**Six-axis industrial robot arm with pedestal, for polishing cells**

**Who and why**
- Makers of brass taps polish by hand: dusty, heavy work with uneven results.
- They need an arm that takes a tap from a loading nest, holds it against a polishing wheel and returns it.

**Handling**
- Payload 20 kg, tool included, its centre of mass up to 100 mm ahead of the flange and 100 mm off its axis
- Reach 1,811 mm from the base axis to the wrist centre
- Base turn at least 320°; forearm roll at least ±180°
- At least 150°/s on the three main axes, 320°/s on the wrist axes
- Mean power 1 kW over a cycle

**Fits and connections**
- Tool face: ISO 9409-1-50-4-M6
- Arm's foot: four M16 on a 300 mm square, to suit customers' existing risers
- Mounting face of our pedestal: 600 mm above the floor, level with the cell's other machines
- Floor area, anchors included: 1,050 x 950 mm
- Arm and pedestal together: 500 kg at most
- Separate controller cabinet, already chosen: 200 V three-phase motor supply, 90 V brakes, 24 V signals
- Compressed air at 5 bar; the tool needs clamp and release lines

**Environment and service**
- Metal dust, polishing compound and splashes: body IP54, wrist IP67
- An overrun at the shoulder must cost a small spare part, not a main structural part
- Axes must hold when power fails and know their position when it returns

**Business**
- 1,200 a year
- Factory cost, without the controller, below €15,000
- Processes and suppliers are open

## Design

**What 20 kg does at full stretch**

I start with reach. The shoulder stands 150 mm ahead of the base axis, the lower arm is 790 long, and the wrist centre lies 835 ahead of the elbow axis and 250 above it. Straightened, that gives 150 + 790 + √(835² + 250²) = 1,811 mm.

The payload weighs 196 N. Its centre can lie 200 mm ahead of J5, since the flange is 100 from that axis, and 100 off the line. That is 224 mm of lever, or 44 N m at J4 and J5. J6 sees 196 × 0.1 = 20 N m. At the elbow the lever is √(1,035² + 350²) = 1,093 mm, so the payload alone asks 214 N m. I estimate 220 N m more for the links, 434 in all. At the shoulder the payload asks 369 N m and the links about 700.

A parallel linkage would let the elbow motor sit low, but it adds bearings and limits how far the arm folds back. I put a motor and reducer directly on each of J2 and J3. Everything beyond the shoulder must then be light. The lower arm, elbow casing, forearm and wrist housing are A356 castings; grey iron at the same walls would weigh 2.7 times as much. Base and turret are not lifted by J2, so they are grey iron, which is cheap and stiff. At 1,200 a year, sand patterns pay, while milling such hollow shapes from solid would break the cost target.

**Six drives**

| Axis | Motor, ratio | Held load, N m | Rated / peak, N m |
|---|---|---|---|
| J1 | 2.5 kW, 147:1 | none | 940 / 2,400 |
| J2 | 2.5 kW, 161:1 | about 1,070 | 1,100 / 3,000 |
| J3 | 1 kW, 141:1 | about 434 | 410 / 1,020 |
| J4 | 0.4 kW, 75:1 | 44 | 65 / 170 |
| J5 | 0.4 kW, 75.6:1 | 44 | 60 / 150 |
| J6 | 0.4 kW, 50:1 | 20 | 33 / 73 |

J1 to J3 get bought cycloidal reducers with their own main bearings, so I need no separate joint bearings there. J3 is short of its continuous rating. Its motor is not: 434 / 141 = 3.1 N m of 4, before losses. The reducer's 410 N m is a life rating for motion; a hold at rest hardly wears it, and 434 N m is 43% of its peak. Even if every move were made under that load, its bearings would keep (410 / 434)^(10/3) = 83% of their rated life. So I keep this size, unless the life over a real cycle proves too short; then J3 needs a larger reducer.

The harness has to rise through J1, so that reducer is hollow and its motor stands 112.5 mm aside, driving a 120-tooth gear from a 30-tooth pinion. J4 also needs an open centre, and J5 needs its motor lying along the forearm. A hypoid pair suits both, because its pinion passes beside the ring's axis. The hypoid is the last stage, so play in the spur gears ahead of it is divided by 25 at J4 and by 42 at J5. J6 takes a compact strain wave unit.

**Joints that must not slip**

The J2 reducer carries the lower arm on fifteen M10 and three M12. At full preload they grip with 0.15 × (15 × 38 kN × 63 mm + 3 × 55 kN × 36 mm), about 6,280 N m, twice the peak. Directly under an M10 head the casting would see 38 kN / 106 mm² = 358 MPa. Three hard steel plates spread each group's load and bring that down to 95 MPa.

At J4, ten M5 clamp ring gear, bearing and forearm. They grip with 10 × 9.2 kN × 0.15 × 48.5 mm = 669 N m, against a peak of 170. Should they lose their preload, two 6 mm hardened dowels can take the torque alone: 1,750 N each, or 62 MPa in shear. Bearing and gear have radial slots for them, so the pipe fitting's nose alone does the centring.

For overruns at J2, a cam on the lower arm touches a small buffer 2° past either end, and then the soft aluminium block that carries it. The drive's peak gives 3,000 N m / 0.1245 m = 24 kN. The block's 264 mm² bears that at 91 MPa and upsets from about 28 kN. At either end the arm's weight can add about 1,000 N m, or 8 kN, and the two together crush it without a blow. Both blocks sit in a steel piece on two screws, and a crushed block is the spare part.

**A wrist that keeps water out**

A one-sided wrist is slimmer, but it hangs the whole load on one bearing. I choose a fork. A crossed roller bearing locates the wrist in one prong and a ball bearing floats in the other, about 118 mm away. A 44 N m side moment then costs 44 / 0.118 = 373 N at each. The fork also lets me enclose the wrist cables. Each prong has a lip seal toward the gap, and flat gaskets lie under the side covers and the motor can. The price is that the J6 motor rides in the wrist.

**Wires that twist, coil and loop**

The main harness twists by ±185° over 328 mm on the J1 axis. It leaves the turret in a sleeved loop, runs up the lower arm under a sheet cover, and loops again to the elbow. The wrist wires coil round the J4 pipe, and the J6 wires wind round a drum at J5. The two air lines pass through the J4 pipe's 50 mm bore and continue to the tool as coiled hoses. Every motor has a brake and an absolute encoder; four cells in the rear panel keep the counts.

**The rest, at 1,200 a year**

The pedestal is welded from S235 tube and a 20 mm top plate. A cast one would need a large pattern for no gain. Brackets and sheet covers are laser-cut and mostly bent, the large motor cover is moulded in ABS, and shafts, pipes and spacers are turned. Spur gears are hobbed from tempered 42CrMo4, so no later quench warps them. As tempered, their flanks would come close to their limit at peak torque, so they are then gas-nitrided, with bores and bearing seats masked. J4, J5 and J6 share one motor size, and one casting pattern makes both fork covers.

Assembly goes upward: pedestal, base, J1 reducer, turret, then arm, elbow, forearm and wrist. Motors go in with their pinions already fitted. The main harness is laid before the covers of the turret and the lower arm close. For service, the motor can comes off with four screws, the coil cover with eight once the valve bracket is off, and the cells are changed from outside the panel once the hood is off.

**Check against the brief**

- Payload: J4, J5 and J6 are within their ratings. J2 has only 3% in hand, on estimated link masses, so it is to be tested, and the links lightened if it passes 1,100 N m. J3 holds about 434 N m against 410 continuous. Its motor and reducer can bear that, but steady work at full stretch would cost about 17% of the reducer's life; the life over a real polishing cycle is still to be worked out.
- Reach: met, 1,811 mm.
- Turn and roll: met, 370° and ±200°. J1 ends by the controller alone unless stop blocks are added.
- Speed: rated at 175°/s or more, and 360°/s or more at the wrist. The motors must reach about 4,800 rpm, or 4,025 for the brief's 150°/s at J2, yet power over torque rates them at 2,400 to 3,000. Their makers' torque curves must cover that, or motor or ratio must change; to be tested.
- Mean power 1 kW: to be tested.
- Tool face, foot and 600 mm mounting height: met, with four M6 on a 50 mm circle, four M16 on a 300 mm square, and 10 + 570 + 20 = 600 mm.
- Floor area: met, 934 x 834 mm over the floor pads.
- Mass: estimated at 450 kg, to be confirmed on the scales.
- Controller and air connections: provided for motors, brakes, signals and both tool lines.
- IP54 and IP67: to be tested.
- Overrun: laid out at both ends, as long as the forearm is clear of the pedestal, but not shown. The block must be sized for the arm's energy at 175°/s, its weight and the drive's push; the crash itself is to be tested. On our pedestal the lower arm can strike its corners from about +137°, so J2 ends at +120° and the cam touches the forward buffer at +122°. The 27 mm of buffer and block, if crushed flat, let the arm go on by 27 / 124.5 rad, or 12°, to +134°. The forearm can meet a corner post sooner, in the pose drawn here at about +112°. That lies inside J2's range, where its stop can't help, so the cell's limits must keep the forearm off.
- Holding and position after power loss: met by brakes and backed-up encoders. The brakes hold 12 × 161 = 1,932 N m at J2, 5 × 141 = 705 at J3 and at least 65 at the wrist; the cells, about 7 Ah at 6 mA, last some seven weeks.
- Cost: not costed, so €15,000 is open until quotes for 1,200 a year are added up. Sand castings, bought reducers, shared motors and the shared cover pattern serve it.

Some weak spots stay open. Hypoid play of 0.06 mm along the pinion, over J5's rolling radius of 1.2 × 42 / 2 = 25.2 mm, is 0.14°, or 0.5 mm at a load 200 mm out; the buyer must say if polishing allows it. The forearm meets the turret before J3's full range is used, so the controller must limit J3 by J2's angle, and J2 ends at +120° on customers' risers too, even where they leave it more room.

design.py (build123d, millimetres) builds the pieces and their assembly, and ends with product, the parts list, where each made piece names the folder of its shop programs. Its other words: bodies: what moves as one, the first standing still; joins: how the copies of a body hold; joints: a tree, each at 0 in the pose drawn; couples: gears, screws, belts and cables; cables: drawn only; order: each copy with the way it comes from, and how far; show: about six seconds of the product at work; stands: false if it is held, hung or bolted down; mounted: what a wall, door or bench holds; yearly: how many are made in a year; spec: the ratings, loads, sizes and flows of such a product; drives: what moves each axis; tools: tool points with their payload; harnesses: wires and cables with their ends, holds and runs, cut to length; tolerances: datums, sizes and fits that matter, by piece. Part 1 of 5:

FILE: design.py
"""Six-axis industrial arm, 20 kg at 1811 mm, with a fork wrist, on its pedestal, holding a tap body for polishing."""

import functools
import math
from collections import defaultdict, namedtuple

from build123d import *


# Links. Each has its own frame: x forward, y to the left, z up, with the lower arm upright and the forearm level.
SHOULDER_X, SHOULDER_Z = 150, 525
LOWER_ARM, ELBOW_Z, FOREARM, FLANGE_X = 790, 250, 835, 100
POSE = {"J1": -32.5, "J2": 71.3, "J3": 13.5, "J4": 96, "J5": -130, "J6": 0}
RANGE = {"J1": (-185, 185), "J2": (-100, 120), "J3": (-273, 185), "J4": (-200, 200), "J5": (-180, 180), "J6": (-450, 450)}
READING = POSE | {"J3": POSE["J2"] + POSE["J3"]}  # the controller counts J3 and its range from the horizontal; here down is positive

# Shop practice
STOCK, LEAD_IN, EDGE_BREAK = 3, 0.5, 0.3
PRESS = 0.006  # interference of a bearing's seats, k5 and K6
TIGHT = 0.014  # the same where a ring is carried round under the load
BOND_GAP = 0.03  # play of a ring that slides into its seat and is bonded there
NIP = 0.05  # a shimmed retainer is drawn so far onto its bearing ring before it seats
CLAMP_GAP = 0.3  # what clamps a crossed roller ring bears on the ring alone, and stays so far off its seat
GREASE_WAY = 6.75
DRILL_TIP = {140: 0.182, 118: 0.3}  # its height in diameters, by its angle
CLINCH_HOLE = {4: 5.4, 5: 6.4}  # for self-clinching nuts
GLAND = 0.78  # of its cord is left to an O-ring
GASKET_T, GASKET_SEATED = 0.5, 0.4
SHIM = 0.5  # the usual one of the sets from which hypoid meshes and bearing stacks are shimmed
DRAFT = math.tan(math.radians(1.5))  # of the castings
PITCH = {3: 0.5, 4: 0.7, 5: 0.8, 6: 1, 8: 1.25, 10: 1.5, 12: 1.75, 14: 2, 16: 2}
CLEAR = {3: 3.4, 4: 4.5, 5: 5.5, 6: 6.6, 8: 9, 10: 11, 12: 13.5, 14: 15.5, 16: 18}
HEAD = {3: 5.5, 4: 7, 5: 8.5, 6: 10, 8: 13, 10: 16, 12: 18, 14: 21, 16: 24}
SOCKET = {3: 2.5, 4: 3, 5: 4, 6: 5, 8: 6, 10: 8, 12: 10, 14: 12, 16: 14}
SHEET, BRACKET_T, TOOTHED_T = 2, 6, 0.7

# Pedestal and hood
PEDESTAL_L, PEDESTAL_W, TOP_T = 830, 730, 20
PEDESTAL_H, PAD, PAD_T = 600, 140, 10
POST, RAIL_H, POST_WALL, RAIL_WALL, TUBE_R, BEARER_X = 80, 60, 6, 4, 9, 90
DOOR_TOP, DOOR_H, DOOR_LAP, DOOR_EDGE = -76, 458, 25, 11
KNOB_Y, LUG, LUG_T, SIDE_KNOB = 190, 28, 15, (226, -198)
NOTCH_W, NOTCH_H = 130, 110  # the way out for the controller's cables and their hoods
HOOD_REAR, HOOD_FRONT, HOOD_W, HOOD_H, HOOD_KNEE, HOOD_FOOT = -406, -154, 230, 204, 134, 18
HOOD_SCREWS = (-370, -215)

# Base
FOOT, FOOT_T, FOOT_GAP, FOOT_HOLES, BASE_H, BASE_REAR, DECK_Z = 343, 22, 112, 300, 238, -146, 206
PANEL_W, PANEL_H, PANEL_Z, PANEL_T = 216, 166, 115, 4
STAY_SEAT_Z, TWIST_FROM, TWIST_TO = 12, 50, 378  # the harness twists on the J1 axis between these heights

# J1: hollow cycloidal reducer, centre gear and offset motor
J1_CASE_D, J1_CASE_Z, J1_PILOT, J1_CASE_PCD = 250, 243, 199, 226
J1_CARRIER_D, J1_CARRIER_Z, J1_CARRIER_PCD, J1_CARRIER_GRIP = 176, 235, 142, 61
J1_CASE_BOLTS, J1_CRANK_R = (30, 50, *range(130, 291, 20)), 62
J1_MODULE, J1_PINION, J1_WHEEL, J1_UNIT = 1.5, 30, 120, 36.75
J1_MOTOR_Y, J1_MOTOR_Z = J1_MODULE * (J1_PINION + J1_WHEEL) / 2, 385
J1_WHEEL_Z, J1_WHEEL_W, J1_WHEEL_PCD, J1_WHEEL_GRIP, J1_WHEEL_PILOT = 319, 14, 106, 7, 5
J1_BEARING_Z, J1_BEARING_BORE, J1_BEARING_D, J1_BEARING_W, J1_SEAL_Z = 336, 70, 90, 10, 348  # ball bearing 6814
PIPE_D, PIPE_SEAT_Z, PIPE_PCD = 62, 225, 80
DISC_Z, DISC_TOP, DISC_R, DISC_GRIP, LUG_TOP = 306, 357, 138, 28, 350

# J2: solid cycloidal reducer and coaxial motor
CHEEK_Y, J2_FACE, J2_OUTPUT, J2_SEAT, J2_MOTOR_Y, J2_UNIT = -38, -80, -128, -150, 13, 161
J2_CASE_D, J2_PILOT, J2_CASE_PCD, J2_CASE_T, J2_CARRIER_D = 221, 186, 204, 22, 160
J2_OUTER_PCD, J2_INNER_PCD, J2_GROUPS, J2_BOLT_STEP = 126, 72, (30, 150, 270), 17
J2_CRANKS, J2_CRANK_R = (90, 210, 330), 50
PRESSURE_PLATE_T, PLUG_BOSS_H = 5, 12  # M10 at 38 kN and M12 at 55 kN put 95 MPa on the casting, and grip with 6200 N m

# J2 stop: a buffer meets the arm's cam 2 degrees past each end of the range
OVERRUN, STOP_HALF, CAM_TO, CAM_R = 2, 17, 275, 124.5
STOP_ANGLE = CAM_TO - RANGE["J2"][0] + OVERRUN + STOP_HALF - 360
CAM_FROM = STOP_ANGLE + STOP_HALF + RANGE["J2"][1] + OVERRUN
STOP_R, STOP_INNER, STOP_OUTER, STOP_L, STOP_FOOT, STOP_H, STOP_SUNK = 143, -26, 11, 70, 19, 43, 16
CRUSH_D, CRUSH_L, CRUSH_HOLE, BUFFER_D, BUFFER_PROUD = 20, 25, 8, 7, 2

# Lower arm and its cable cover
ARM_INNER, ARM_OUTER, ARM_PARTING, ARM_HALF, ARM_WALL = -120, -216, -138, 78, 10
ARM_PAD, ARM_FEET, ARM_TIP, HUB_RIM, HUB_SLOPE = -218, 5.5, -174, -201, 0.2
CORE_HOLES, CORE_HOLE_D = (260, 470, 676), 46
COVER_SCREW_X, COVER_SCREW_Z, COVER_ENDS, COVER_FEET, COVER_H = 44, (204, 625), (100, 720), (165, 645), 42
COVER_SPARE_Z, COVER_TIES = (227, 602), (112, 130, 235, 555, 690, 708)
ARM_TIES, TIP_TIE = (95, *CORE_HOLES), 812

# J3: solid cycloidal reducer and coaxial motor
J3_FACE, J3_OUTPUT, J3_MOTOR_Y, J3_UNIT = -75, -108, -20, 141
J3_CASE_D, J3_PILOT, J3_CASE_PCD, J3_CASE_GRIP = 159, 128, 146, 20
J3_CARRIER_D, J3_CARRIER_PCD, J3_CARRIER_GRIP, J3_CRANK_R = 110, 84, 44, 27
J3_CASE_BOLTS, J3_CARRIER_BOLTS = 16, 9  # M6 at 15 N m and M10 at 60 N m: each ring grips with 2000 N m

# High-ratio hypoid sets, the last stage of J4 and of J5: a left-handed pinion that runs like a worm on the ring's face
Hypoid = namedtuple("Hypoid", "teeth starts offset inner outer")
J4_SET, J5_SET = Hypoid(50, 2, 20, 55, 68), Hypoid(42, 1, 22, 31, 42)
HYPOID_MODULE, HYPOID_R, HYPOID_PLAY = 1.2, 8, 0.06
HYPOID_TIPS = HYPOID_R - 2 * HYPOID_MODULE  # from the pinion's axis to the tips of the ring's teeth

# J4: spur pair, hypoid set and crossed roller bearing RU124 in the octagon
OCTAGON, OCTAGON_REAR, OCTAGON_KNEE, OCTAGON_FRONT, SEAL_BOSS_X = (195, 204), 90, 182, 224, 232
ELBOW_PARTING, SHELF_Z = -38, 125
J4_BEARING_X, J4_BEARING_W, J4_OUTER_PCD, J4_INNER_PCD = 180, 22, 148, 97
J4_DOWEL_D, J4_DOWEL_L, J4_DOWEL_SUNK = 6, 45, 16  # two hardened dowels take the ring gear's torque into the forearm
J4_DOWEL_ANGLES = (18, 198)  # on the circle of the forearm's screws, each midway between two of them
J4_DOWEL_HOLE = J4_DOWEL_D - 0.02  # P7, tight in the forearm's root
J4_SLOT_W, J4_SLOT_FLOAT = J4_DOWEL_D + 0.01, 0.25  # their slots in bearing and ring gear: F7 across, free along the radius
COIL_D, COIL_FRONT, COIL_COVER_T, COIL_COVER_PCD, WIRE_WAY_R = 170, 122, 8, 190, 33
COIL_WALL_T, FITTING_X, FITTING_D, FITTING_FLANGE, J4_RING_WEB = 12, 131, 86, 6, 8
J4_PINION_X, J4_OFFSET, J4_SHOULDER_Z, J4_SPAN, J4_PLATE_Z, J4_PLATE_T = 150, J4_SET.offset, 160, 48, 78, 10
J4_ROOF_Z, RETAINER_T = J4_SHOULDER_Z - 50, 4
J4_MODULE, J4_PINION, J4_WHEEL = 1, 20, 60
J4_MOTOR_X, J4_MOTOR_Y = J4_PINION_X - 32, J4_OFFSET - 24
J4_ROOMS = [(J4_MOTOR_X, J4_MOTOR_Y, 14), (J4_PINION_X, J4_OFFSET, 34)]
J4_PLATE_SCREWS, J4_PLATE_DOWELS = [(92, 31.5), (99, 55), (192, 55), (192, -28), (160, -31)], [(94, 43.5), (191, -15)]
J4_SUNK_SCREW, J4_SUNK_GRIP = (104, -34.5), 4.5  # it lies under the motor's flange

# Forearm: stations along the tube as (x, right, left, half height, corner radius)
TUBE = [(226, -58, 58, 58, 55), (385, -62, 62, 61, 52), (482, -91, 73, 59, 8)]
FOREARM_WALL, FORK_R, FORK_GAP, FORK_ROOT = 7, 59, 98, 717
GEAR_FACE, GEAR_FLOOR, ROOM_FLOOR, CABLE_FLOOR, CABLE_FACE = -88, -66, -50, 58, 70
SIDE_COVER_X, SIDE_COVER_R, SIDE_COVER_H, SIDE_HOLLOW, SIDE_GRIP = 472, 56, 15, 10, 8
COVER_BOSS_D, COVER_BOSS_L = 9, 14

# J5: spur train, hypoid set and crossed roller bearing RB4510 in the right prong; its motor has the pinion of J4
J5_IDLER, J5_WHEEL, J5_LINE, J5_IDLER_W = 38, 36, -15, 14
J5_PINION_Y, J5_SHOULDER_X, J5_SPAN, J5_WHEEL_L, J5_HOUSING, J5_BOSS_L = -77, 791, 90, 31, 38, 24
J5_MOTOR_X, J5_TRAIN_X, J5_CASE_L, J5_CASE_HALF, J5_CASE_TOP = 648, 675, 50, 42, 20
J5_CASE_STEP, IDLER_PIN_D, IDLER_PIN_L = 15, 8, 40
J5_BEARING_W, J5_CLAMP_PCD, J5_SEAL_Y, J5_RING_BACK, J5_RING_GRIP = 10, 78, -50.8, -92, 39
J5_PROUD, J5_CLAMP_T = 0.1, 6
J5_BEARING_Y = GEAR_FLOOR + J5_BEARING_W - J5_PROUD

# The left prong: a lip seal at the fork's gap, and the floating 6808 behind it
PRONG_SEAL, PRONG_BEARING_Y, PRONG_FLOOR = (42, 52, 4), 53.5, 59.5

# Wrist and J6
WRIST_HALF, WRIST_REAR, CAN_L, CAN_END, CAN_GRIP = 47, -48, 56, 4, 46
WRIST_PILOT, WRIST_GLAND, TRUNNION_L, DRUM_R, DRUM_H = 4, GLAND * 1.5, 17.5, 22, 17
J6_MOTOR_X, J6_FACE, J6_OUTPUT, J6_CASE_PCD, J6_OUTPUT_PCD, J6_UNIT = 22, 50, 88, 82, 48, 50
FLANGE_D, FLANGE_PCD, FLANGE_RECESS, FLANGE_PIN = 63, 50, 31.5, 6  # ISO 9409-1-50-4-M6

# Servo motors with brake and absolute encoder
Motor = namedtuple("Motor", "frame corner stator length pilot pilot_h pcd screw flange shaft collar reach cap cap_h sealed", defaults=[True])
LARGE = Motor(130, 128, 150, 205, 110, 5, 145, 8, 12, 16, 8, 52, 84, 34)
MEDIUM = Motor(90, 88, 92, 130, 80, 4, 100, 6, 10, 14, 6, 36, 72, 30)
SMALL = Motor(60, 60, 70, 98, 50, 2.5, 70, 5, 6, 9, 4, 25, 54, 20)
BUILT_IN = SMALL._replace(sealed=False)  # inside the wrist it has latched board sockets, not round ones
SMALL_SOCKETS = (22, 84)  # power and encoder, from the motor's face


# ---------------------------------------------------------------- Places: each looks out of the work along its own z


def up(x, y, z):
    return Pos(x, y, z)


def down(x, y, z):
    return Pos(x, y, z) * Rot(180, 0, 0)


def right(x, y, z):
    return Pos(x, y, z) * Rot(90, 0, 0)


def left(x, y, z):
    return Pos(x, y, z) * Rot(-90, 0, 0)


def front(x, y, z):
    return Pos(x, y, z) * Plane.YZ.location


def rear(x, y, z):
    return front(x, y, z) * Rot(180, 0, 0)


def polar(r, angle):
    return r * math.cos(math.radians(angle)), r * math.sin(math.radians(angle))


def ring(at, pcd, count, first=0):
    """Places on a pitch circle: so many evenly spaced, or at the angles listed."""
    angles = [first + 360 * k / count for k in range(count)] if isinstance(count, int) else count
    return [at * Pos(*polar(pcd / 2, a)) for a in angles]


def grid(at, xs, ys):
    return [at * Pos(x, y) for x in xs for y in ys]


def raised(places, height):
    return [at * Pos(0, 0, height) for at in places]


# ---------------------------------------------------------------- Outlines: circles (x, y, r) joined by tangents, anticlockwise


def corners(points, radius=0):
    """The circles that round a polygon's corners; a third number is that corner's own radius."""
    circles = []
    for before, here, after in zip(points[-1:] + points[:-1], points, points[1:] + points[:1]):
        a, b = (Vector(*here[:2]) - Vector(*before[:2])).normalized(), (Vector(*after[:2]) - Vector(*here[:2])).normalized()
        r = math.copysign(here[2] if len(here) > 2 else radius, a.cross(b).Z)
        centre = Vector(*here[:2]) + Vector(-a.Y - b.Y, a.X + b.X) * (r / (1 + a.dot(b)))
        circles.append((centre.X, centre.Y, r))
    return circles


def oblong(x0, y0, x1, y1, radius=0):
    return corners([(x0, y0), (x1, y0), (x1, y1), (x0, y1)], radius)


def grown(circles, by):
    return [(x, y, r + by) for x, y, r in circles]


def octagon(flats, diagonal=None, radius=0):
    a = flats / 2
    b = (diagonal or flats) / math.sqrt(2) - a
    return corners([(a, -b), (a, b), (b, a), (-b, a), (-a, b), (-a, -b), (-b, -a), (b, -a)], radius)


def arcs(circles, inset=0, least=1.0):
    """Each circle's arc (x, y, r, from, to) on the outline moved in by inset; angles are those of the outward normal."""
    if len(circles) == 1:
        return [(*circles[0][:2], circles[0][2] - inset, 0, 360)]
    normals = [
        math.degrees(math.atan2(b[1] - a[1], b[0] - a[0]) - math.acos((a[2] - b[2]) / math.dist(a[:2], b[:2])))
        for a, b in zip(circles, circles[1:] + circles[:1])
    ]
    result = []
    for (x, y, r), start, end in zip(circles, normals[-1:] + normals[:-1], normals):
        sweep = (end - start) % 360 if r > 0 else -((start - end) % 360) if r < 0 else (end - start + 180) % 360 - 180
        kept = max(r - inset, min(r, least)) if r > 0 else min(r - inset, max(r, -least)) if r < 0 else 0
        dx, dy = polar((r - inset - kept) / math.cos(math.radians(sweep / 2)), start + sweep / 2)
        result.append((x + dx, y + dy, kept, start, start + sweep))
    return result


def outline(circles, inset=0):
    """The sketch inside those circles and their tangents."""
    parts = arcs(circles, inset)
    with BuildSketch() as sketch:
        if len(parts) == 1:
            with Locations(parts[0][:2]):
                Circle(parts[0][2])
        else:
            points = [[Vector(x, y) + Vector(*polar(r, a)) for a in (a0, (a0 + a1) / 2, a1)] for x, y, r, a0, a1 in parts]
            with BuildLine():
                for here, after in zip(points, points[1:] + points[:1]):
                    if (here[0] - here[2]).length > 1e-6:
                        ThreePointArc(*here)
                    Line(here[2], after[0])
            make_face()
    return sketch.sketch.face()


# ---------------------------------------------------------------- Features, used inside BuildPart

FEATURES = []  # the features drawn so far, with their sizes, for the machine programs


def note(kind, **sizes):
    FEATURES.append({"kind": kind, **sizes})


def prism(at, circles, height, mode=Mode.ADD):
    extrude(at * outline(circles), height, dir=Plane(at).z_dir, mode=mode)


def rod(at, d, height, mode=Mode.ADD):
    with Locations(*(at if isinstance(at, list) else [at])), Locations((0, 0, height / 2)):
        Cylinder(d / 2, abs(height), mode=mode)


def tapered(at, circles, levels, ease=(0, 0), mode=Mode.ADD):
    """A loft of one outline through levels (height, inset), its lower and upper edge rounded by ease."""
    with BuildPart(mode=Mode.PRIVATE) as feature:
        loft([at * Pos(0, 0, h) * outline(circles, inset) for h, inset in levels], ruled=True)
        for (h, _), r in zip((levels[0], levels[-1]), ease):
            if r:
                level = Plane(at).offset(h)
                fillet([e for e in feature.edges() if abs(level.to_local_coords(e @ 0.5).Z) < 1e-4], r)
    add(feature.part, mode=mode)


def drafted(at, circles, below, above, ease=(0, 0), mode=Mode.ADD):
    """A cast or moulded pad that narrows both ways from the parting."""
    tapered(at, circles, [(h, abs(h) * DRAFT) for h in sorted({-below, 0, above})], ease, mode)


def revolved(points, at=Pos(), mode=Mode.ADD, arc=360):
    """A profile (r, z) or (r, z, corner radius), anticlockwise, revolved about z."""
    revolve(at * Rot(90, 0, 0) * outline(corners(points)), Axis(at.position, Plane(at).z_dir), arc, mode=mode)


def turned(points):
    """A lathe's profile (r, z), anticlockwise; a third number chamfers that corner."""
    profile = []
    for before, here, after in zip(points[-1:] + points[:-1], points, points[1:] + points[:1]):
        corner = Vector(*here[:2])
        ends = [corner + (Vector(*p[:2]) - corner).normalized() * here[2] for p in (before, after)] if len(here) > 2 else [corner]
        profile += [(p.X, p.Y) for p in ends]
    note("turn", profile=profile)
    revolved(profile)


def faced(at, circles, stock=STOCK + 1):
    """A pad milled flat; the cutter runs out over its outline."""
    note("face", at=at, circles=circles, stock=stock)
    prism(at, circles, stock, Mode.SUBTRACT)


def deburred(*places):
    """The open rims of the cut faces at these places are broken; too fine to draw on a cast or bent outline"""
    for at in places:
        note("rim", at=at)


def chamfered(part, *places):
    """A plate's outline is broken on these faces."""
    for at in places:
        wire = part.faces().sort_by(Axis(at.position, Plane(at).z_dir))[-1].outer_wire()
        note("chamfer", at=at, wire=wire)
        chamfer(wire.edges(), EDGE_BREAK)


def pocket(at, circles, depth):
    note("pocket", at=at, circles=circles, depth=depth)
    prism(at, circles, -depth, Mode.SUBTRACT)


def sunk(places, profile):
    with BuildPart(mode=Mode.PRIVATE) as cutter:
        revolved(profile)
    with Locations(*places):
        add(cutter.part, mode=Mode.SUBTRACT)


def bored(places, d, depth, seat=False):
    """A flat-bottomed bore, counterbore or spot face; a seat is finished to H7 and has a lead-in."""
    places = places if isinstance(places, list) else [places]
    note("bore", places=places, d=d, depth=depth, seat=seat)
    mouth = [(d / 2, -LEAD_IN), (d / 2 + LEAD_IN, 0)] if seat else [(d / 2, 0)]
    sunk(places, [(0, -depth), (d / 2, -depth), *mouth, (0, 0)])


def gland(at, bore, cord):
    """The recess for an O-ring round a bore's mouth."""
    bored(at, bore + 2.7 * cord, GLAND * cord)


def grooved(at, circles, width, depth):
    """A groove milled along an outline."""
    note("groove", at=at, circles=circles, width=width, depth=depth)
    with BuildSketch(mode=Mode.PRIVATE) as track:
        add(outline(circles, -width / 2))
        add(outline(circles, width / 2), mode=Mode.SUBTRACT)
    extrude(at * track.sketch.face(), -depth, dir=Plane(at).z_dir, mode=Mode.SUBTRACT)


def seal_groove(at, circles, cord):
    grooved(at, circles, 1.35 * cord, GLAND * cord)


def spigot(at, d, depth, outer):
    """A round register, cut free from outside."""
    note("spigot", at=at, d=d, depth=depth, outer=outer)
    sunk([at], [(d / 2, -depth), (outer / 2, -depth), (outer / 2, 0), (d / 2 - LEAD_IN, 0), (d / 2, -LEAD_IN)])


def drilled(places, d, depth, ream=False, tip=140):
    note("hole", places=places, d=d, depth=depth, ream=ream)
    sunk(places, [(0, -depth - DRILL_TIP[tip] * d), (d / 2, -depth), (d / 2, 0), (0, 0)])


def tapped(places, m, depth):
    """A thread at its major diameter, over a tap drill three pitches deeper."""
    note("tap", places=places, m=m, depth=depth)
    core, deep = m - PITCH[m], depth + 3 * PITCH[m]
    sunk(places, [(0, -deep - 0.182 * core), (core / 2, -deep), (core / 2, -depth), (m / 2, -depth), (m / 2, 0), (0, 0)])


def line_bored(at, d, depth):
    """A seat that the boring head finishes through the bore in front of it, in that bore's set-up."""
    note("line_bore", at=at, d=d, depth=depth)
    rod(at, d, -depth, Mode.SUBTRACT)


def zero_mark(*places):
    """Witness marks: those on the two sides of a joint stand in line at its zero"""
    for at in places:
        drilled([at * Pos(0, 0, 0.5)], 3, 1.5)


def keyway(bore, width, depth, z0, z1):
    """A hub's keyway to DIN 6885, toward +x."""
    note("keyway", w=width, to=bore / 2 + depth, z0=z0, z1=z1)
    prism(up(0, 0, z0), oblong(0, -width / 2, bore / 2 + depth, width / 2), z1 - z0, Mode.SUBTRACT)


def teeth(module, count, z0, z1, backlash=0.06):
    """Involute gaps of 20 degrees, cut round a blank; a tooth stands on +x."""
    note("teeth", module=module, count=count, z0=z0, z1=z1, backlash=backlash)
    pitch_r = module * count / 2
    base_r, root_r, out_r = pitch_r * math.cos(math.radians(20)), pitch_r - 1.25 * module, pitch_r + 1.1 * module

    def involute(r):
        angle = math.acos(min(base_r / r, 1))
        return math.tan(angle) - angle

    def flank(r, side):
        half = (math.pi * module / 2 + backlash) / (2 * pitch_r) + involute(r) - involute(pitch_r)
        return polar(r, side * math.degrees(half))

    start = max(base_r, root_r)
    with BuildSketch(Plane.XY.offset(z0), mode=Mode.PRIVATE) as gap:
        with BuildLine():
            for side in (1, -1):
                Spline([flank(start + (out_r - start) * k / 4, side) for k in range(5)])
                if start > root_r:
                    Line(flank(root_r, side), flank(start, side))
            Line(flank(root_r, 1), flank(root_r, -1))
            Polyline(flank(out_r, 1), (out_r + module, 0), flank(out_r, -1))
        make_face()
    gaps = [Rot(0, 0, 360 * (k + 0.5) / count) * gap.sketch.face() for k in range(count)]
    extrude(gaps, z1 - z0, dir=(0, 0, 1), mode=Mode.SUBTRACT)


Leaf = namedtuple("Leaf", "at flat t")


def sheet(at, circles, t=SHEET, cuts=(), flat=Pos()):
    """A flat of sheet metal, t thick above its place, less the outlines in cuts."""
    with BuildSketch(mode=Mode.PRIVATE) as blank:
        add(outline(circles))
        for cut in cuts:
            add(outline(cut), mode=Mode.SUBTRACT)
    note("leaf", at=at, flat=flat, t=t, face=blank.sketch.face())
    extrude(at * blank.sketch.face(), t, dir=Plane(at).z_dir)
    return Leaf(at, flat, t)


def flange(leaf, a, b, angle, shape, cuts=()):
    """A bend of radius t on the edge a to b, and the flat beyond it, to the left: a length, or an outline about the edge's middle."""
    t, half = leaf.t, math.dist(a, b) / 2
    edge = Pos((a[0] + b[0]) / 2, (a[1] + b[1]) / 2) * Rot(0, 0, math.degrees(math.atan2(b[1] - a[1], b[0] - a[0])))
    centre, allowance = Pos(0, 0, 2 * t if angle > 0 else -t), math.radians(abs(angle)) * 1.38 * t
    hinge = Plane(leaf.at * edge * centre)
    section = leaf.at * edge * Rot(90, 0, 0) * outline(oblong(-half, 0, half, t))
    revolve(section, Axis(hinge.origin, hinge.x_dir * math.copysign(1, angle)), abs(angle))
    note("bend", flat=leaf.flat * edge, half=half, allowance=allowance, angle=angle)
    circles = shape if isinstance(shape, list) else oblong(-half, 0, half, shape)
    at = leaf.at * edge * centre * Rot(angle, 0, 0) * centre.inverse()
    return sheet(at, circles, t, cuts, leaf.flat * edge * Pos(0, allowance))


FLIP = Rot(180, 0, 0)


def both_faces(leaf):
    return leaf.at * Pos(0, 0, leaf.t), leaf.at * FLIP


def holes(d, points):
    return [[(x, y, d / 2)] for x, y in points]


def tab(width, length, radius=4):
    return corners([(-width / 2, 0), (width / 2, 0), (width / 2, length, radius), (-width / 2, length, radius)])


# ---------------------------------------------------------------- Base

FOOT_BOLTS = grid(up(0, 0, FOOT_T), (-FOOT_HOLES / 2, FOOT_HOLES / 2), (-FOOT_HOLES / 2, FOOT_HOLES / 2))
J1_CARRIER_BOLTS = ring(up(0, 0, J1_CARRIER_Z), J1_CARRIER_PCD, 6)
PIPE_SCREWS = ring(up(0, 0, PIPE_SEAT_Z), PIPE_PCD, 4, 45)
PANEL_SEAT = rear(BASE_REAR, 0, PANEL_Z)
PANEL = PANEL_SEAT * Pos(0, 0, GASKET_SEATED)
PANEL_EDGE, PANEL_WINDOW = oblong(-PANEL_W / 2, -PANEL_H / 2, PANEL_W / 2, PANEL_H / 2, 6), oblong(-88, -62, 88, 62, 14)
PANEL_HOLES = [(x, y) for x in (-98, 0, 98) for y in (-74, 74)]
CRANE_EYES = grid(up(0, 0, FOOT_T), (-114, 114), (-152, 152))  # four M10 eyebolts go in here to sling the whole arm
J1_STOP_SEATS = ring(up(0, 0, BASE_H), 278, range(-75, 76, 15))  # for the stop blocks that the dog meets
STAY_SCREWS = grid(down(-139, 0, STAY_SEAT_Z), [0], (-11, 11))
BASE_EARTH = rear(-120, 72, 66)
J1_OUTLET = left(0, 150, 221)  # the old grease leaves here, from under the reducer


@functools.cache
def base_skin():
    with BuildPart() as part:
        revolved([(0, -STOCK), (169, -STOCK), (165, 120, 400), (153, 222, 60), (152, BASE_H + STOCK), (0, BASE_H + STOCK)])
        prism(right(0, 200, 0), corners([(-200, -10), (BASE_REAR - 7, -10), (BASE_REAR - 2, 250), (-200, 250)]), 400, Mode.SUBTRACT)
        drafted(up(0, 0, -STOCK), oblong(BASE_REAR - 8.5, -124, -40, 124, 12), 0, 211, (0, 6))
        for turn in (0, 180):
            drafted(up(0, 0, -STOCK) * Rot(0, 0, turn), oblong(FOOT_GAP / 2, -FOOT / 2, FOOT / 2, FOOT / 2, 20), 0, FOOT_T + 2 + STOCK, (0, 2))
    return part.part


@functools.cache
def base_room():
    """The hollow under the deck and the window behind the panel."""
    with BuildPart() as part:
        revolved([(0, -40), (151, -40), (147, 120, 200), (136, DECK_Z, 16), (26, DECK_Z), (25, 275), (0, 275)])
        prism(up(0, 0, -50), oblong(-200, -200, BASE_REAR + 18, 200), 300, Mode.SUBTRACT)
        prism(PANEL_SEAT * Pos(0, 0, -60), PANEL_WINDOW, 130)
        prism(BASE_EARTH * Pos(0, 0, 2), [(0, 0, 11), (40, 0, 11)], -20, Mode.SUBTRACT)
    return part.part


@functools.cache
def base_casting():
    return base_skin() - base_room()


def make_base():
    with BuildPart() as part:
        add(base_casting())
        faced(down(0, 0, 0), oblong(-174, -174, 174, 174))
        faced(up(0, 0, BASE_H), [(0, 0, 156)])
        bored(up(0, 0, BASE_H), J1_CARRIER_D, BASE_H - J1_CARRIER_Z, seat=True)
        bored(up(0, 0, J1_CARRIER_Z), 96, J1_CARRIER_Z - PIPE_SEAT_Z)
        gland(up(0, 0, PIPE_SEAT_Z), PIPE_D, 2)
        bored(up(0, 0, PIPE_SEAT_Z - 2 * GLAND), PIPE_D, PIPE_SEAT_Z - DECK_Z, seat=True)
        tapped(J1_CARRIER_BOLTS, 14, 33)
        tapped(PIPE_SCREWS, 5, 10)
        _, flat, level = J1_OUTLET.position
        grooved(up(0, 0, J1_CARRIER_Z), [(0, 0, J1_CRANK_R - 2)], 4.5, 5)
        drilled([up(0, J1_CRANK_R, J1_CARRIER_Z)], GREASE_WAY, J1_CARRIER_Z - level)
        pocket(up(0, flat, BASE_H), oblong(-52, 0, 52, 30, 11), 30)
        drilled([J1_OUTLET], 12 - PITCH[12], flat - J1_CRANK_R + 5)
        tapped([J1_OUTLET], 12, 15)
        bored(raised(FOOT_BOLTS, 3), 34, 3)
        drilled([down(p.position.X, p.position.Y, 0) for p in FOOT_BOLTS], CLEAR[16], FOOT_T + 3)
        bored(raised(CRANE_EYES, 3), 26, 3)
        tapped(CRANE_EYES, 10, FOOT_T + 3)
        tapped(J1_STOP_SEATS, 12, 20)
        zero_mark(*grid(up(-148, 0, BASE_H), [0], (-15.5, 15.5)))  # the dog's tip stands between them
        pocket(down(0, 0, 0), oblong(-153, -25, -112, 25, 8.5), STAY_SEAT_Z)
        tapped(STAY_SCREWS, 5, 12)
        pocket(PANEL_SEAT * Pos(0, 0, 10), oblong(-140, -140, 140, PANEL_Z - 28, 12), 10)
        tapped([PANEL_SEAT * Pos(*p) for p in PANEL_HOLES], 6, 11)
        bored(raised([BASE_EARTH], 3), 16, 3)
        tapped([BASE_EARTH], 5, 11)
        deburred(down(0, 0, 0), up(0, 0, BASE_H), PANEL_SEAT)
    return part.part


# ---------------------------------------------------------------- Turret

J1_MOTOR = up(0, J1_MOTOR_Y, J1_MOTOR_Z)
J2_MOTOR = left(SHOULDER_X, J2_MOTOR_Y, SHOULDER_Z)
J2_CASE = right(SHOULDER_X, J2_FACE, SHOULDER_Z)
TURRET_BOLTS = ring(up(0, 0, DISC_Z + DISC_GRIP), J1_CASE_PCD, J1_CASE_BOLTS)
DOG_SCREWS = grid(down(-153, 0, DISC_Z), [0], (-28, 28))
EYEBOLT = up(-153, 0, LUG_TOP)
GUARD_SCREWS = grid(up(-138, 0, LUG_TOP), [0], (-28, -14))
PLATE_SCREWS = grid(up(0, 28, DISC_TOP + 3), (-74, 74), [0])
GREASE_PORTS = J1_VENT, J1_INLET = [up(-76, -6, DISC_TOP), up(-42, -52, DISC_TOP)]
J2_INLET = up(SHOULDER_X + 20, -48, SHOULDER_Z + 122)
BRACKET_SCREWS = [up(-80, -46, DISC_TOP + 3), up(-58, -70, DISC_TOP + 3)]
STOP_PAD, SPARE_LUG = J2_CASE * Rot(0, 0, STOP_ANGLE) * Pos(STOP_R, 0), J2_CASE * Pos(*polar(148, 200))
STOP_SEAT, STOP_HOLES = STOP_PAD * Pos(0, 0, -STOP_SUNK), grid(Pos(), [0], (-25, 25))
LIFT_PADS = grid(right(0, -140, 321), (-61, 61), [0])


@functools.cache
def turret_disc():
    """The disc on the reducer with its lugs and the seat of the J1 motor."""
    floor = up(0, 0, DISC_Z - STOCK)
    with BuildPart() as part:
        revolved([(0, DISC_Z - STOCK), (DISC_R + 1, DISC_Z - STOCK), (DISC_R, 340, 14), (DISC_R - 14, DISC_TOP, 8), (0, DISC_TOP)])
        drafted(floor, oblong(-167, -42, -110, 42, 10), 0, LUG_TOP - DISC_Z + STOCK + 2)
        drafted(floor, oblong(-69, J1_MOTOR_Y - 68, 69, J1_MOTOR_Y + 69, 18), 0, J1_MOTOR_Z - DISC_Z + 2 * STOCK)
        for x in (-61, 61):
            drafted(floor, oblong(x - 20, -143, x + 20, -100, 5), 0, 34, (0, 4))
        for at in PLATE_SCREWS + BRACKET_SCREWS:
            drafted(at * Pos(0, 0, -8), [(0, 0, 10)], 0, 10)
        drafted(J1_MOTOR * Pos(0, 0, 5), [(0, 0, 24.5)], 72, 0, mode=Mode.SUBTRACT)
    return part.part


@functools.cache
def turret_casting():
    with BuildPart() as part:
        add(turret_disc())
        cheek = [(8, 345, 8), (110, 318, 8), (190, 318, 8), (230, 362, -32), (SHOULDER_X, SHOULDER_Z, 116), (24, 470, 14)]
        drafted(right(0, CHEEK_Y, 0), cheek, 4, 37, (3, 6))
        housing = [(0, -96), (96, -96), (100, -76, 12), (120, -54, 10), (118, STOCK), (0, STOCK)]
        revolved(housing, J2_CASE)
        drafted(front(150, 0, 0), corners([(-50, 316), (24, 316), (24, 356), (0, 440), (-50, 440)], 8), 30, 12, (4, 4))
        drafted(front(-12, 0, 0), corners([(-100, 345), (-42, 345), (-42, 460), (-68, 460), (-96, 420)], 6), 14, 22, (4, 4))
        drafted(STOP_PAD * Pos(0, 0, J2_FACE - CHEEK_Y), corners([(-52, -58), (16, -50), (16, 50), (-52, 58)], 8), 9, CHEEK_Y - J2_FACE + STOCK, (3, 0))
        drafted(right(J2_INLET.position.X, CHEEK_Y, J2_INLET.position.Z), oblong(-11, -14, 11, 2, 4), 4, 22, (2, 2))
        drafted(right(0, -72, 0), corners([(4, 350), (66, 350), (58, 372), (4, 372)], 5), 0, 20, (0, 3))
        drafted(SPARE_LUG * Pos(0, 0, -30), [(0, 0, 12), (5, 30, 12)], 0, 32, (3, 2))
        revolved([(0, -100), (26, -100), (27, -66, 6), (80, -40, 6), (82, -22), (88, -20), (89, 10), (0, 10)], J2_CASE, Mode.SUBTRACT)
        revolved([(0, 290), (93, 290), (92, J1_BEARING_Z - STOCK, 6), (29, J1_BEARING_Z - STOCK), (28, 370), (0, 370)], mode=Mode.SUBTRACT)
    return part.part


def make_turret():
    with BuildPart() as part:
        add(turret_casting())
        faced(down(0, 0, DISC_Z), oblong(-170, -185, 142, 146))
        bored(down(0, 0, DISC_Z), J1_PILOT, 6, seat=True)
        bored(down(0, 0, DISC_Z + 6), 192, J1_BEARING_Z - DISC_Z - 6)
        bored(down(0, 0, J1_BEARING_Z), J1_BEARING_D + BOND_GAP, J1_BEARING_W + 0.5, seat=True)
        bored(down(0, 0, J1_BEARING_Z + J1_BEARING_W + 0.5), J1_BEARING_D - 5, 0.5)
        bored(down(0, 0, J1_BEARING_Z + 11), 80, 11, seat=True)
        tapped(DOG_SCREWS, 8, 16)
        drilled([at * down(0, 0, J1_BEARING_Z - DISC_TOP) for at in GREASE_PORTS], 6.5, DISC_TOP - J1_BEARING_Z + 1)
        tapped(GREASE_PORTS, 8, 12)
        faced(J1_MOTOR, oblong(-70, -70, 70, 70))
        bored(J1_MOTOR, LARGE.pilot, LARGE.pilot_h + 1, seat=True)
        bored(J1_MOTOR * Pos(0, 0, -LARGE.pilot_h - 1), 54, 65)
        tapped(ring(J1_MOTOR, LARGE.pcd, 4, 45), LARGE.screw, 16)
        bored(raised(TURRET_BOLTS, J1_MOTOR_Z - DISC_Z - DISC_GRIP), 18, J1_MOTOR_Z - DISC_Z - DISC_GRIP)
        drilled(TURRET_BOLTS, CLEAR[10], DISC_GRIP + 1)
        pocket(up(0, 0, LUG_TOP + 8), oblong(-178, -52, -121, 52, 10), 8)
        bored(raised(PLATE_SCREWS + BRACKET_SCREWS, 3), 22, 3)
        tapped(PLATE_SCREWS + BRACKET_SCREWS + GUARD_SCREWS, 6, 12)
        tapped([EYEBOLT], 8, 16)
        bored(J2_CASE * Pos(0, 0, STOCK + 1), 252, STOCK + 1)
        bored(J2_CASE, J2_PILOT, 25, seat=True)
        bored(J2_CASE * Pos(0, 0, -25), 170, 10)
        tapped(ring(J2_CASE, J2_CASE_PCD, 16), 10, 21)
        bored(raised([J2_INLET], 3), 16, 3)
        drilled([J2_INLET], GREASE_WAY, 42)
        tapped([J2_INLET], 8, 12)
        pocket(STOP_PAD * Pos(0, 0, 4), oblong(STOP_INNER - 5.5, -STOP_L / 2, 24, STOP_L / 2, 5.5), 4 + STOP_SUNK)
        tapped([STOP_SEAT * at for at in STOP_HOLES], 10, 24)
        bored(SPARE_LUG * Pos(0, 0, 4), 18, 4)
        tapped([SPARE_LUG], 10, 19)
        tapped([rear(-26, -80, 409)], 6, 12)
        zero_mark(up(SHOULDER_X, J2_FACE + 5, SHOULDER_Z + 118.3))
        bored(raised(LIFT_PADS, 4), 26, 4)
        tapped(LIFT_PADS, 12, 14)
        bored(J2_MOTOR * Pos(0, 0, STOCK + 1), 200, STOCK + 1)
        bored(J2_MOTOR, LARGE.pilot, LARGE.pilot_h + 1, seat=True)
        tapped(ring(J2_MOTOR, LARGE.pcd, 4, 45), LARGE.screw, 16)
        deburred(down(0, 0, DISC_Z), J1_MOTOR, EYEBOLT, J2_CASE, J2_MOTOR)
    return part.part


STOP_FACES = [Pos(-STOP_R, 0) * Rot(0, 0, side * STOP_HALF) * Pos(CAM_R, -side * (CRUSH_L + BUFFER_PROUD)) * Rot(0, 0, 90 - 90 * side) for side in (1, -1)]
CRUSH_SEATS = [face * left(0, 0, STOP_H - CRUSH_D / 2) for face in STOP_FACES]


def make_stop_block():
    """Its foot lies in a slot of the turret, which takes the blow; each side of its nose lies square to that end of the cam."""
    half = STOP_L / 2 - 0.05
    with BuildPart() as part:
        prism(Pos(), oblong(STOP_INNER, -half, STOP_OUTER, half), STOP_H)
        for face in STOP_FACES:
            pocket(face * Pos(0, 0, STOP_H), oblong(-44, 0, 44, 36, 8.5), STOP_H - STOP_FOOT)
        bored(raised(STOP_HOLES, STOP_FOOT), 17, 10)
        drilled(raised(STOP_HOLES, STOP_FOOT - 10), CLEAR[10], STOP_FOOT - 9.5)
        drilled(CRUSH_SEATS, CRUSH_HOLE, 6.5, ream=True, tip=118)
    return part.part


def make_crush_block():
    """Softer than the cam: it bears the drive's 24 kN, is upset from 28 kN on in a crash, and is then replaced."""
    r, tail = CRUSH_D / 2, CRUSH_HOLE / 2 + 0.025
    with BuildPart() as part:
        turned([(0, -5), (tail, -5, 0.5), (tail, 0), (r, 0, 0.3), (r, CRUSH_L, 0.3), (0, CRUSH_L)])
        bored(up(0, 0, CRUSH_L), CRUSH_HOLE, CRUSH_HOLE)
    return part.part


# ---------------------------------------------------------------- Lower arm

HUB = right(0, J2_SEAT, 0)
HUB_BOLTS = ring(HUB, J2_OUTER_PCD, [a + k * J2_BOLT_STEP for a in J2_GROUPS for k in range(-2, 3)])
HUB_INNER_BOLTS = ring(HUB, J2_INNER_PCD, J2_GROUPS)
HUB_PLUGS = raised([HUB, *ring(HUB, J2_OUTER_PCD, J2_CRANKS[1:])], PLUG_BOSS_H)  # a vent, and the outlets over two of the cranks
HUB_GROUPS = [HUB * Rot(0, 0, angle) for angle in J2_GROUPS]
GROUP_HOLES = [polar(J2_OUTER_PCD / 2, k * J2_BOLT_STEP) for k in range(-2, 3)]
PRESSURE_PLATE = [*((x, y, 11) for x, y in GROUP_HOLES), (J2_INNER_PCD / 2, 0, 13)]
ARM_COVER_SCREWS = grid(right(0, ARM_PAD, 0), (-COVER_SCREW_X, COVER_SCREW_X), COVER_SCREW_Z)
ARM_MOUNTS = [right(0, ARM_PAD - ARM_FEET, ARM_TIES[0]), *grid(right(0, ARM_PAD, 0), [0], ARM_TIES[1:]), right(0, ARM_TIP - 2, TIP_TIE)]
J3_HUB = left(0, J3_OUTPUT, LOWER_ARM)
J3_OUTLET = up(0, J3_OUTPUT - 8, LOWER_ARM + 78)
ARM_EARTH = right(0, ARM_PAD, 340)


@functools.cache
def arm_skin():
    parting = right(0, ARM_PARTING, 0)
    inner, outer, tip = ARM_PARTING - ARM_INNER, ARM_PARTING - ARM_OUTER, ARM_PARTING - ARM_TIP
    with BuildPart() as part:
        beam = [(0, 60, ARM_HALF), (0, LOWER_ARM - 6, ARM_HALF)]
        tapered(parting, beam, [(inner, 1), (0, 0), (outer - 16, 4), (outer, 17)], (6, 10))
        slope = corners([(-240, 690), (ARM_TIP + 2, 792), (ARM_TIP + 2, 900), (-240, 900)])
        prism(front(-100, 0, 0), slope, 200, Mode.SUBTRACT)
        tapered(parting, [(0, 0, 113), (0, 205, 70)], [(inner + 0.5, 1), (0, 0), (36, 2), (outer - 1, 18)], (3, 5))
        tapered(parting, [(0, 0, 110), (48, 72, 34), (-48, 72, 34)], [(0, 0), (48, 2), (outer + 7, 15)], (0, 4))
        bevel = [(-240, 120), (-240, -120), *((HUB_RIM - HUB_SLOPE * z, z) for z in (-120, 120))]
        prism(front(-130, 0, 0), corners(bevel), 260, Mode.SUBTRACT)
        tapered(parting, [(0, LOWER_ARM - 110, 70), (0, LOWER_ARM, 85)], [(inner + 0.5, 1), (0, 0), (tip, 3)], (3, 12))
        revolved([(0, -28), (120, -28), (121, 0), (120.5, 10, 6), (0, 10)], parting)
        crest = CAM_R + CRUSH_D / 2
        revolved([(100, -52), (crest, -52, 2), (crest + 1, 0), (crest + 0.5, 12, 5), (100, 12)], parting * Rot(0, 0, CAM_FROM), arc=CAM_TO - CAM_FROM)
        drafted(left(0, ARM_PARTING, LOWER_ARM), [(0, 0, 80)], 0, J3_OUTPUT + 4 + STOCK - ARM_PARTING)
        for at in raised([*ARM_COVER_SCREWS, ARM_EARTH], ARM_FEET) + ARM_MOUNTS:  # the casting lies on these pads to be milled
            drafted(at * Pos(0, 0, -12), [(0, 0, 12)], 0, 12)
        with BuildPart(mode=Mode.SUBTRACT):
            tapered(HUB * Pos(0, 0, 2), [(0, 0, 80), (44, 55, 24), (-44, 55, 24)], [(0, 0), (80, -4)], (4, 0))
            tapered(HUB, oblong(-5, 10, 5, 100, 4), [(0, 0), (26, 1)], (0, 2), Mode.SUBTRACT)
            drafted(HUB, [(0, 0, 13)], 0, PLUG_BOSS_H + 2, (0, 2), Mode.SUBTRACT)
            for angle in J2_CRANKS[1:]:
                tapered(HUB * Rot(0, 0, angle), oblong(6, -4.5, 58, 4.5, 4), [(0, 0), (11, 0.5)], (0, 2), Mode.SUBTRACT)
                drafted(HUB * Rot(0, 0, angle), [(J2_OUTER_PCD / 2, 0, 12), (84, 0, 12)], 0, PLUG_BOSS_H + 2, (0, 2), Mode.SUBTRACT)
        revolved([(0, -60), (114.5, -60), (113.5, -13, 3), (92, -13, 2), (91, -17), (0, -17)], parting, Mode.SUBTRACT)
    return part.part


@functools.cache
def arm_room():
    """The box section's hollow and the three holes that carry its core."""
    with BuildPart() as part:
        half, deep = ARM_HALF - ARM_WALL, ARM_INNER - ARM_OUTER - 2 * ARM_WALL
        tapered(right(0, ARM_INNER - ARM_WALL, 0), oblong(-half, 126, half, 712, 30), [(0, 1), (8, 0), (deep - 14, 4), (deep, 15)], (6, 6))
        tapered(right(0, ARM_PARTING + 2, 0), [(0, 690, 60), (0, LOWER_ARM, 72)], [(0, 0), (ARM_PARTING + 2 - ARM_TIP - ARM_WALL, 2)], (6, 6))
        rod([left(0, ARM_INNER - 20, z) for z in CORE_HOLES], CORE_HOLE_D, 55)
    return part.part


@functools.cache
def arm_casting():
    return arm_skin() - arm_room()

def make_lower_arm():
    with BuildPart() as part:
        add(arm_casting())
        bored(left(0, J2_OUTPUT + 8, 0), 190, 4)
        bored(left(0, J2_OUTPUT + 4, 0), J2_CARRIER_D, 4, seat=True)
        bored(J3_HUB * Pos(0, 0, 8), 166, 4)
        bored(J3_HUB * Pos(0, 0, 4), J3_CARRIER_D, 4, seat=True)
        tapped(ring(J3_HUB, J3_CARRIER_PCD, J3_CARRIER_BOLTS, 90), 10, 31)
        _, level, flat = J3_OUTLET.position
        grooved(J3_HUB, [(0, 0, J3_CRANK_R)], 8.5, 3)
        drilled([left(0, J3_OUTPUT, LOWER_ARM + J3_CRANK_R)], 8, J3_OUTPUT - level + 4, tip=118)
        pocket(left(0, J3_OUTPUT + 8, flat), oblong(-44, -30, 44, 0, 11), 24)
        drilled([J3_OUTLET], GREASE_WAY, flat - LOWER_ARM - J3_CRANK_R)
        tapped([J3_OUTLET], 8, 12)
        for at in HUB_GROUPS:
            pocket(at * Pos(0, 0, 4), grown(PRESSURE_PLATE, 0.7), 4)
        bored(raised(HUB_PLUGS, 3), 16, 3)
        drilled(HUB_BOLTS, CLEAR[10], J2_OUTPUT - J2_SEAT + 1)
        drilled(HUB_INNER_BOLTS, CLEAR[12], J2_OUTPUT - J2_SEAT + 1)
        drilled(HUB_PLUGS, GREASE_WAY, J2_OUTPUT - J2_SEAT + PLUG_BOSS_H + 1)
        tapped([*HUB_PLUGS, rear(-112.1, -158, 0)], 8, 12)
        bored(raised([*ARM_COVER_SCREWS, ARM_EARTH], ARM_FEET + 1), 26, ARM_FEET + 1)
        tapped(ARM_COVER_SCREWS, 6, 15)
        tapped([*ARM_MOUNTS, ARM_EARTH], 5, 14)
        zero_mark(rear(-79.2, J3_OUTPUT - 1, LOWER_ARM), up(0, ARM_INNER + 6, 120.1))
        deburred(J3_HUB * Pos(0, 0, 4))
    return part.part


def make_pressure_plate():
    """It spreads the load of one group of the shoulder's screws over the casting; the paint is kept off its seat and from under the heads."""
    with BuildPart() as part:
        sheet(Pos(), PRESSURE_PLATE, PRESSURE_PLATE_T, holes(CLEAR[10], GROUP_HOLES) + holes(CLEAR[12], [(J2_INNER_PCD / 2, 0)]))
    return part.part


# ---------------------------------------------------------------- Elbow casing

J3_CASE = right(0, J3_FACE, 0)
J3_MOTOR = left(0, J3_MOTOR_Y, 0)
CASING_BOLTS = [at * down(0, 0, -J3_CASE_GRIP) for at in ring(J3_CASE, J3_CASE_PCD, J3_CASE_BOLTS)]
J3_GREASE_PORTS = J3_INLET, J3_VENT = ring(J3_MOTOR, 108, 2, 90)
COIL_MOUTH = rear(OCTAGON_REAR, 0, ELBOW_Z)
J4_SEAT = rear(J4_BEARING_X + J4_BEARING_W, 0, ELBOW_Z)
J4_FRONT_SEAL = front(OCTAGON_FRONT - 9, 0, ELBOW_Z)
J4_ROOF = down(J4_PINION_X, J4_OFFSET, J4_ROOF_Z)
RETAINER_HOLES = ring(Pos(), 48, 6)
J4_MOTOR = down(J4_MOTOR_X, J4_MOTOR_Y, J4_PLATE_Z - J4_PLATE_T)
SHELF_SCREWS = grid(up(0, 0, SHELF_Z), (-30, 20), (-20, 14))
INLET = left(106, 98, ELBOW_Z - 74)
CLAMP_PAD, CLAMP_HOLES = right(178, -77, 90), [(0, y) for y in (-21, 0, 21)]
SIDE_PAD = left(150, 68, 128)
OIL_PLUGS = [left(156, OCTAGON[0] / 2 - 1.5, ELBOW_Z), right(96, -77, 96)]
WEB_BOSS = [(0, 0, 13), (2, -30, 9)]
TOP_PAD, SHELF_BOSSES = up(122, 0, ELBOW_Z + 102), grid(right(0, -76, 109), (-32, 32), [0])
FILL_PLUG = TOP_PAD * Pos(40, 0)


@functools.cache
def elbow_skin():
    parting = right(0, ELBOW_PARTING, 0)
    with BuildPart() as part:
        knee, nose = OCTAGON_KNEE - OCTAGON_REAR, OCTAGON_FRONT - OCTAGON_REAR
        tapered(front(OCTAGON_REAR, 0, ELBOW_Z), octagon(*OCTAGON, 20), [(-6, 0), (knee, 0), (nose + 3, 15)])
        side = [(-4, OCTAGON[0] / 2 - 0.1), (knee, OCTAGON[0] / 2 - 0.1), (nose + 1.5, OCTAGON[0] / 2 - 14.6)]
        side = corners([(x, -z) for x, z in side] + side[::-1])
        tapered(parting * Pos(OCTAGON_REAR, ELBOW_Z), side, [(-140, 2.5), (0, 0), (70, 1.25)], mode=Mode.INTERSECT)
        rod(front(OCTAGON_FRONT - 5, 0, ELBOW_Z), 146, SEAL_BOSS_X - OCTAGON_FRONT + 5 + STOCK)
        drafted(parting, oblong(83, J4_PLATE_Z - 4.5, 204, 190, 10), 104, 24, (6, 0))
        web = corners([(30, -76), (112, -62), (202, 60), (202, 178), (88, 178), (88, 148), (66, 122), (30, 122)], 12)
        drafted(right(0, -58, 0), web, 0, 15, (0, 4))
        back = [(0, 0, 84), (50, 108, 18), (-36, 108, 18), (-68, 74, 18)]
        drafted(parting, back, 0, 34, (0, 4))
        revolved([(0, -58), (66, -58), (83, -37), (82, STOCK), (0, STOCK)], J3_CASE)
        drafted(parting, oblong(-44, SHELF_Z - 18, 100, SHELF_Z + 3.5, 5), 70, 26)
        drafted(parting, oblong(OCTAGON_REAR - 4, ELBOW_Z - 100, 131, ELBOW_Z - 30, 6), 139, 0)
        drafted(CLAMP_PAD * Pos(0, 0, -10), [(*p, 12) for p in CLAMP_HOLES[::2]], 0, 12)
        drafted(OIL_PLUGS[1] * Pos(0, 0, -10), WEB_BOSS, 0, 12)
        for at in SHELF_BOSSES:
            drafted(at * Pos(0, 0, -8), [(0, 0, 10)], 0, 10)
        drafted(parting, oblong(OCTAGON_REAR + 2, ELBOW_Z + 90, 178, TOP_PAD.position.Z + 3.5, 4), 2 - 2 * ELBOW_PARTING, 2)
        drafted(SIDE_PAD * Pos(0, 0, -10), [(-20, 0, 11), (20, 0, 11)], 0, 12)
    return part.part


@functools.cache
def elbow_room():
    """The cored rooms of the J4 bearing, its gears, their oil and the J3 reducer."""
    with BuildPart() as part:
        revolved([(0, 50), (81, 50), (78, 198, 4), (56, 198), (55, 262), (0, 262)], front(0, 0, ELBOW_Z))
        revolved([(0, -68), (11, -68), (11, -47), (14.5, -47), (14.5, STOCK), (31, STOCK, 3), (31, 60), (0, 60)], J4_ROOF)
        sump = corners([(95, 88), (140, 88), (150, 100), (193, 100), (193, 152), (95, 152)], 6)
        tapered(right(0, -9, 0), sump, [(0, 0), (48, 1)], (4, 4))
        prism(up(*J4_SUNK_SCREW, 84), [(0, 0, 7), (-14, 0, 7)], 15, Mode.SUBTRACT)
        tapered(left(0, -20, 0), oblong(97, 122, 123, 150, 8), [(0, 0), (70, 1)], (0, 4))
        prism(up(0, 0, 90), oblong(118, -20, 138, 8, 4), 18)
        revolved([(0, -62), (19, -62), (20, -38), (56, -38, 4), (60, 10), (0, 10)], J3_CASE)
    return part.part


@functools.cache
def elbow_casting():
    return elbow_skin() - elbow_room()


def make_elbow_casing():
    with BuildPart() as part:
        add(elbow_casting())
        bored(J3_CASE * Pos(0, 0, STOCK + 1), 170, STOCK + 1)
        bored(J3_CASE, J3_PILOT, 29, seat=True)
        faced(CLAMP_PAD, oblong(-13, -34, 13, 34))
        tapped([CLAMP_PAD * Pos(*p) for p in CLAMP_HOLES], 6, 12)
        pocket(OIL_PLUGS[1] * Pos(0, 0, 3), [(x, y, 14) for x, y, _ in WEB_BOSS], 3)
        tapped([OIL_PLUGS[1] * Pos(*WEB_BOSS[1][:2])], 6, 10)
        bored(raised(OIL_PLUGS[:1] + SHELF_BOSSES, 3), 28, 3)
        tapped(SHELF_BOSSES, 8, 14)
        faced(TOP_PAD, oblong(-32, -42, 58, 42))
        tapped(grid(TOP_PAD, (-18, 18), (-27, 27)), 6, 10)
        drilled(OIL_PLUGS[1:], 10.25, 26)
        tapped([*OIL_PLUGS, FILL_PLUG], 12, 15)
        bored(J3_MOTOR * Pos(0, 0, STOCK + 1), 142, STOCK + 1)
        bored(J3_MOTOR, MEDIUM.pilot, MEDIUM.pilot_h + 1, seat=True)
        tapped(ring(J3_MOTOR, MEDIUM.pcd, 4, 45), MEDIUM.screw, 12)
        drilled(J3_GREASE_PORTS, 6.75, 28)
        tapped(J3_GREASE_PORTS, 8, 11)
        bored(raised(CASING_BOLTS, 39), 13, 39)
        drilled(CASING_BOLTS, CLEAR[6], J3_CASE_GRIP + 1)
        faced(INLET, oblong(-22, -46, 27, 28))
        pocket(INLET, oblong(-13, -9, 13, 9, 8.5), 90)
        tapped(grid(INLET, [0], (-18, 18)), 5, 12)
        pocket(SIDE_PAD * Pos(0, 0, 3), [(-20, 0, 12), (20, 0, 12)], 3)
        tapped(grid(SIDE_PAD, (-20, 20), [0]), 6, 12)
        pocket(COIL_MOUTH * Pos(0, 0, 8), oblong(-112, -112, 112, 100, 12), 8)
        bored(COIL_MOUTH, COIL_D + 2, COIL_FRONT - 1 - OCTAGON_REAR)  # the seal passes the wires' inlet untouched
        bored(rear(COIL_FRONT - 1, 0, ELBOW_Z), COIL_D, 10, seat=True)
        bored(rear(COIL_FRONT + 9, 0, ELBOW_Z), COIL_D - 3.5, J4_BEARING_X - COIL_FRONT - 9)
        bored(J4_SEAT * Pos(0, 0, J4_BEARING_W), 165, J4_BEARING_W, seat=True)
        tapped(ring(J4_SEAT, J4_OUTER_PCD, 10), 5, 15)
        tapped(ring(COIL_MOUTH, COIL_COVER_PCD, 8, 22.5), 5, 13)
        faced(front(SEAL_BOSS_X, 0, ELBOW_Z), [(0, 0, 75)])
        bored(front(SEAL_BOSS_X, 0, ELBOW_Z), 130, SEAL_BOSS_X - J4_FRONT_SEAL.position.X, seat=True)
        bored(J4_FRONT_SEAL, 122, 14)
        zero_mark(front(SEAL_BOSS_X, 0, ELBOW_Z + 69), rear(-83.3, J3_FACE + 9, 0))
        pocket(down(0, 0, J4_PLATE_Z - 5), corners([(85, -78), (216, -78), (216, 42.5), (85, 42.5, 21)], 11), 5)
        for x, y, r in J4_ROOMS[::-1]:
            bored(down(x, y, J4_PLATE_Z), 2 * r, J4_ROOF_Z - J4_PLATE_Z)
        bored(J4_ROOF, 35 - PRESS, J4_SHOULDER_Z - J4_ROOF_Z, seat=True)
        bored(down(J4_PINION_X, J4_OFFSET, J4_SHOULDER_Z), 28, 14)
        tapped([J4_ROOF * at for at in RETAINER_HOLES], 4, 10)
        tapped([down(x, y, J4_PLATE_Z) for x, y in [*J4_PLATE_SCREWS, J4_SUNK_SCREW]], 5, 12)
        drilled([down(x, y, J4_PLATE_Z) for x, y in J4_PLATE_DOWELS], 6, 9, ream=True)
        pocket(up(0, 0, SHELF_Z + 4), oblong(-60, -84, 44, 46, 11), 4)
        tapped(SHELF_SCREWS, 6, 12)
        deburred(J3_CASE, CLAMP_PAD, J3_MOTOR, INLET, SIDE_PAD, COIL_MOUTH, front(SEAL_BOSS_X, 0, ELBOW_Z))
        deburred(down(J4_PINION_X, J4_OFFSET, J4_PLATE_Z), TOP_PAD, SHELF_SCREWS[0])
    return part.part


# ---------------------------------------------------------------- Forearm

GEAR_SIDE, CABLE_SIDE = right(0, GEAR_FACE, 0), left(0, CABLE_FACE, 0)
SCREW_ROW = 50
TIP_SCREWS = [(FOREARM + x, z) for x, z in (polar(SCREW_ROW, 30), polar(SCREW_ROW, -30))]
GEAR_COVER_HOLES = [(x, z) for x in range(515, 836, 63) for z in (-SCREW_ROW, SCREW_ROW)] + TIP_SCREWS + [(479, 0)]
J5_SPINDLE = rear(J5_SHOULDER_X, J5_PINION_Y, -J5_SET.offset)
J5_IDLER_AXIS = J5_SPINDLE * Pos(*polar(J4_MODULE * (J5_WHEEL + J5_IDLER) / 2, J5_LINE), J5_SHOULDER_X - J5_TRAIN_X)
J5_MOTOR = J5_IDLER_AXIS * Pos(*polar(J4_MODULE * (J5_IDLER + J4_PINION) / 2, J5_LINE), J5_TRAIN_X - J5_MOTOR_X)
IDLER_SLOT = oblong(-J5_IDLER_W / 2 - 1, -23, J5_IDLER_W / 2 + 1, 23, 5.5)
CASE_SCREWS = [(J5_MOTOR_X + x, z) for x in (6, J5_CASE_L - 5) for z in (-37, 37)]
CASE_DOWELS, DOWEL_SLIP = [(J5_MOTOR_X + J5_CASE_L - 5, z) for z in (-24, 24)], 6.05
HOUSING_X, HOUSING_ROWS = J5_SHOULDER_X - J5_SPAN / 2, (-13.5, 13.5)
HOUSING_SCREWS = [(HOUSING_X + x, z - J5_SET.offset) for x in (-13, 13) for z in HOUSING_ROWS]
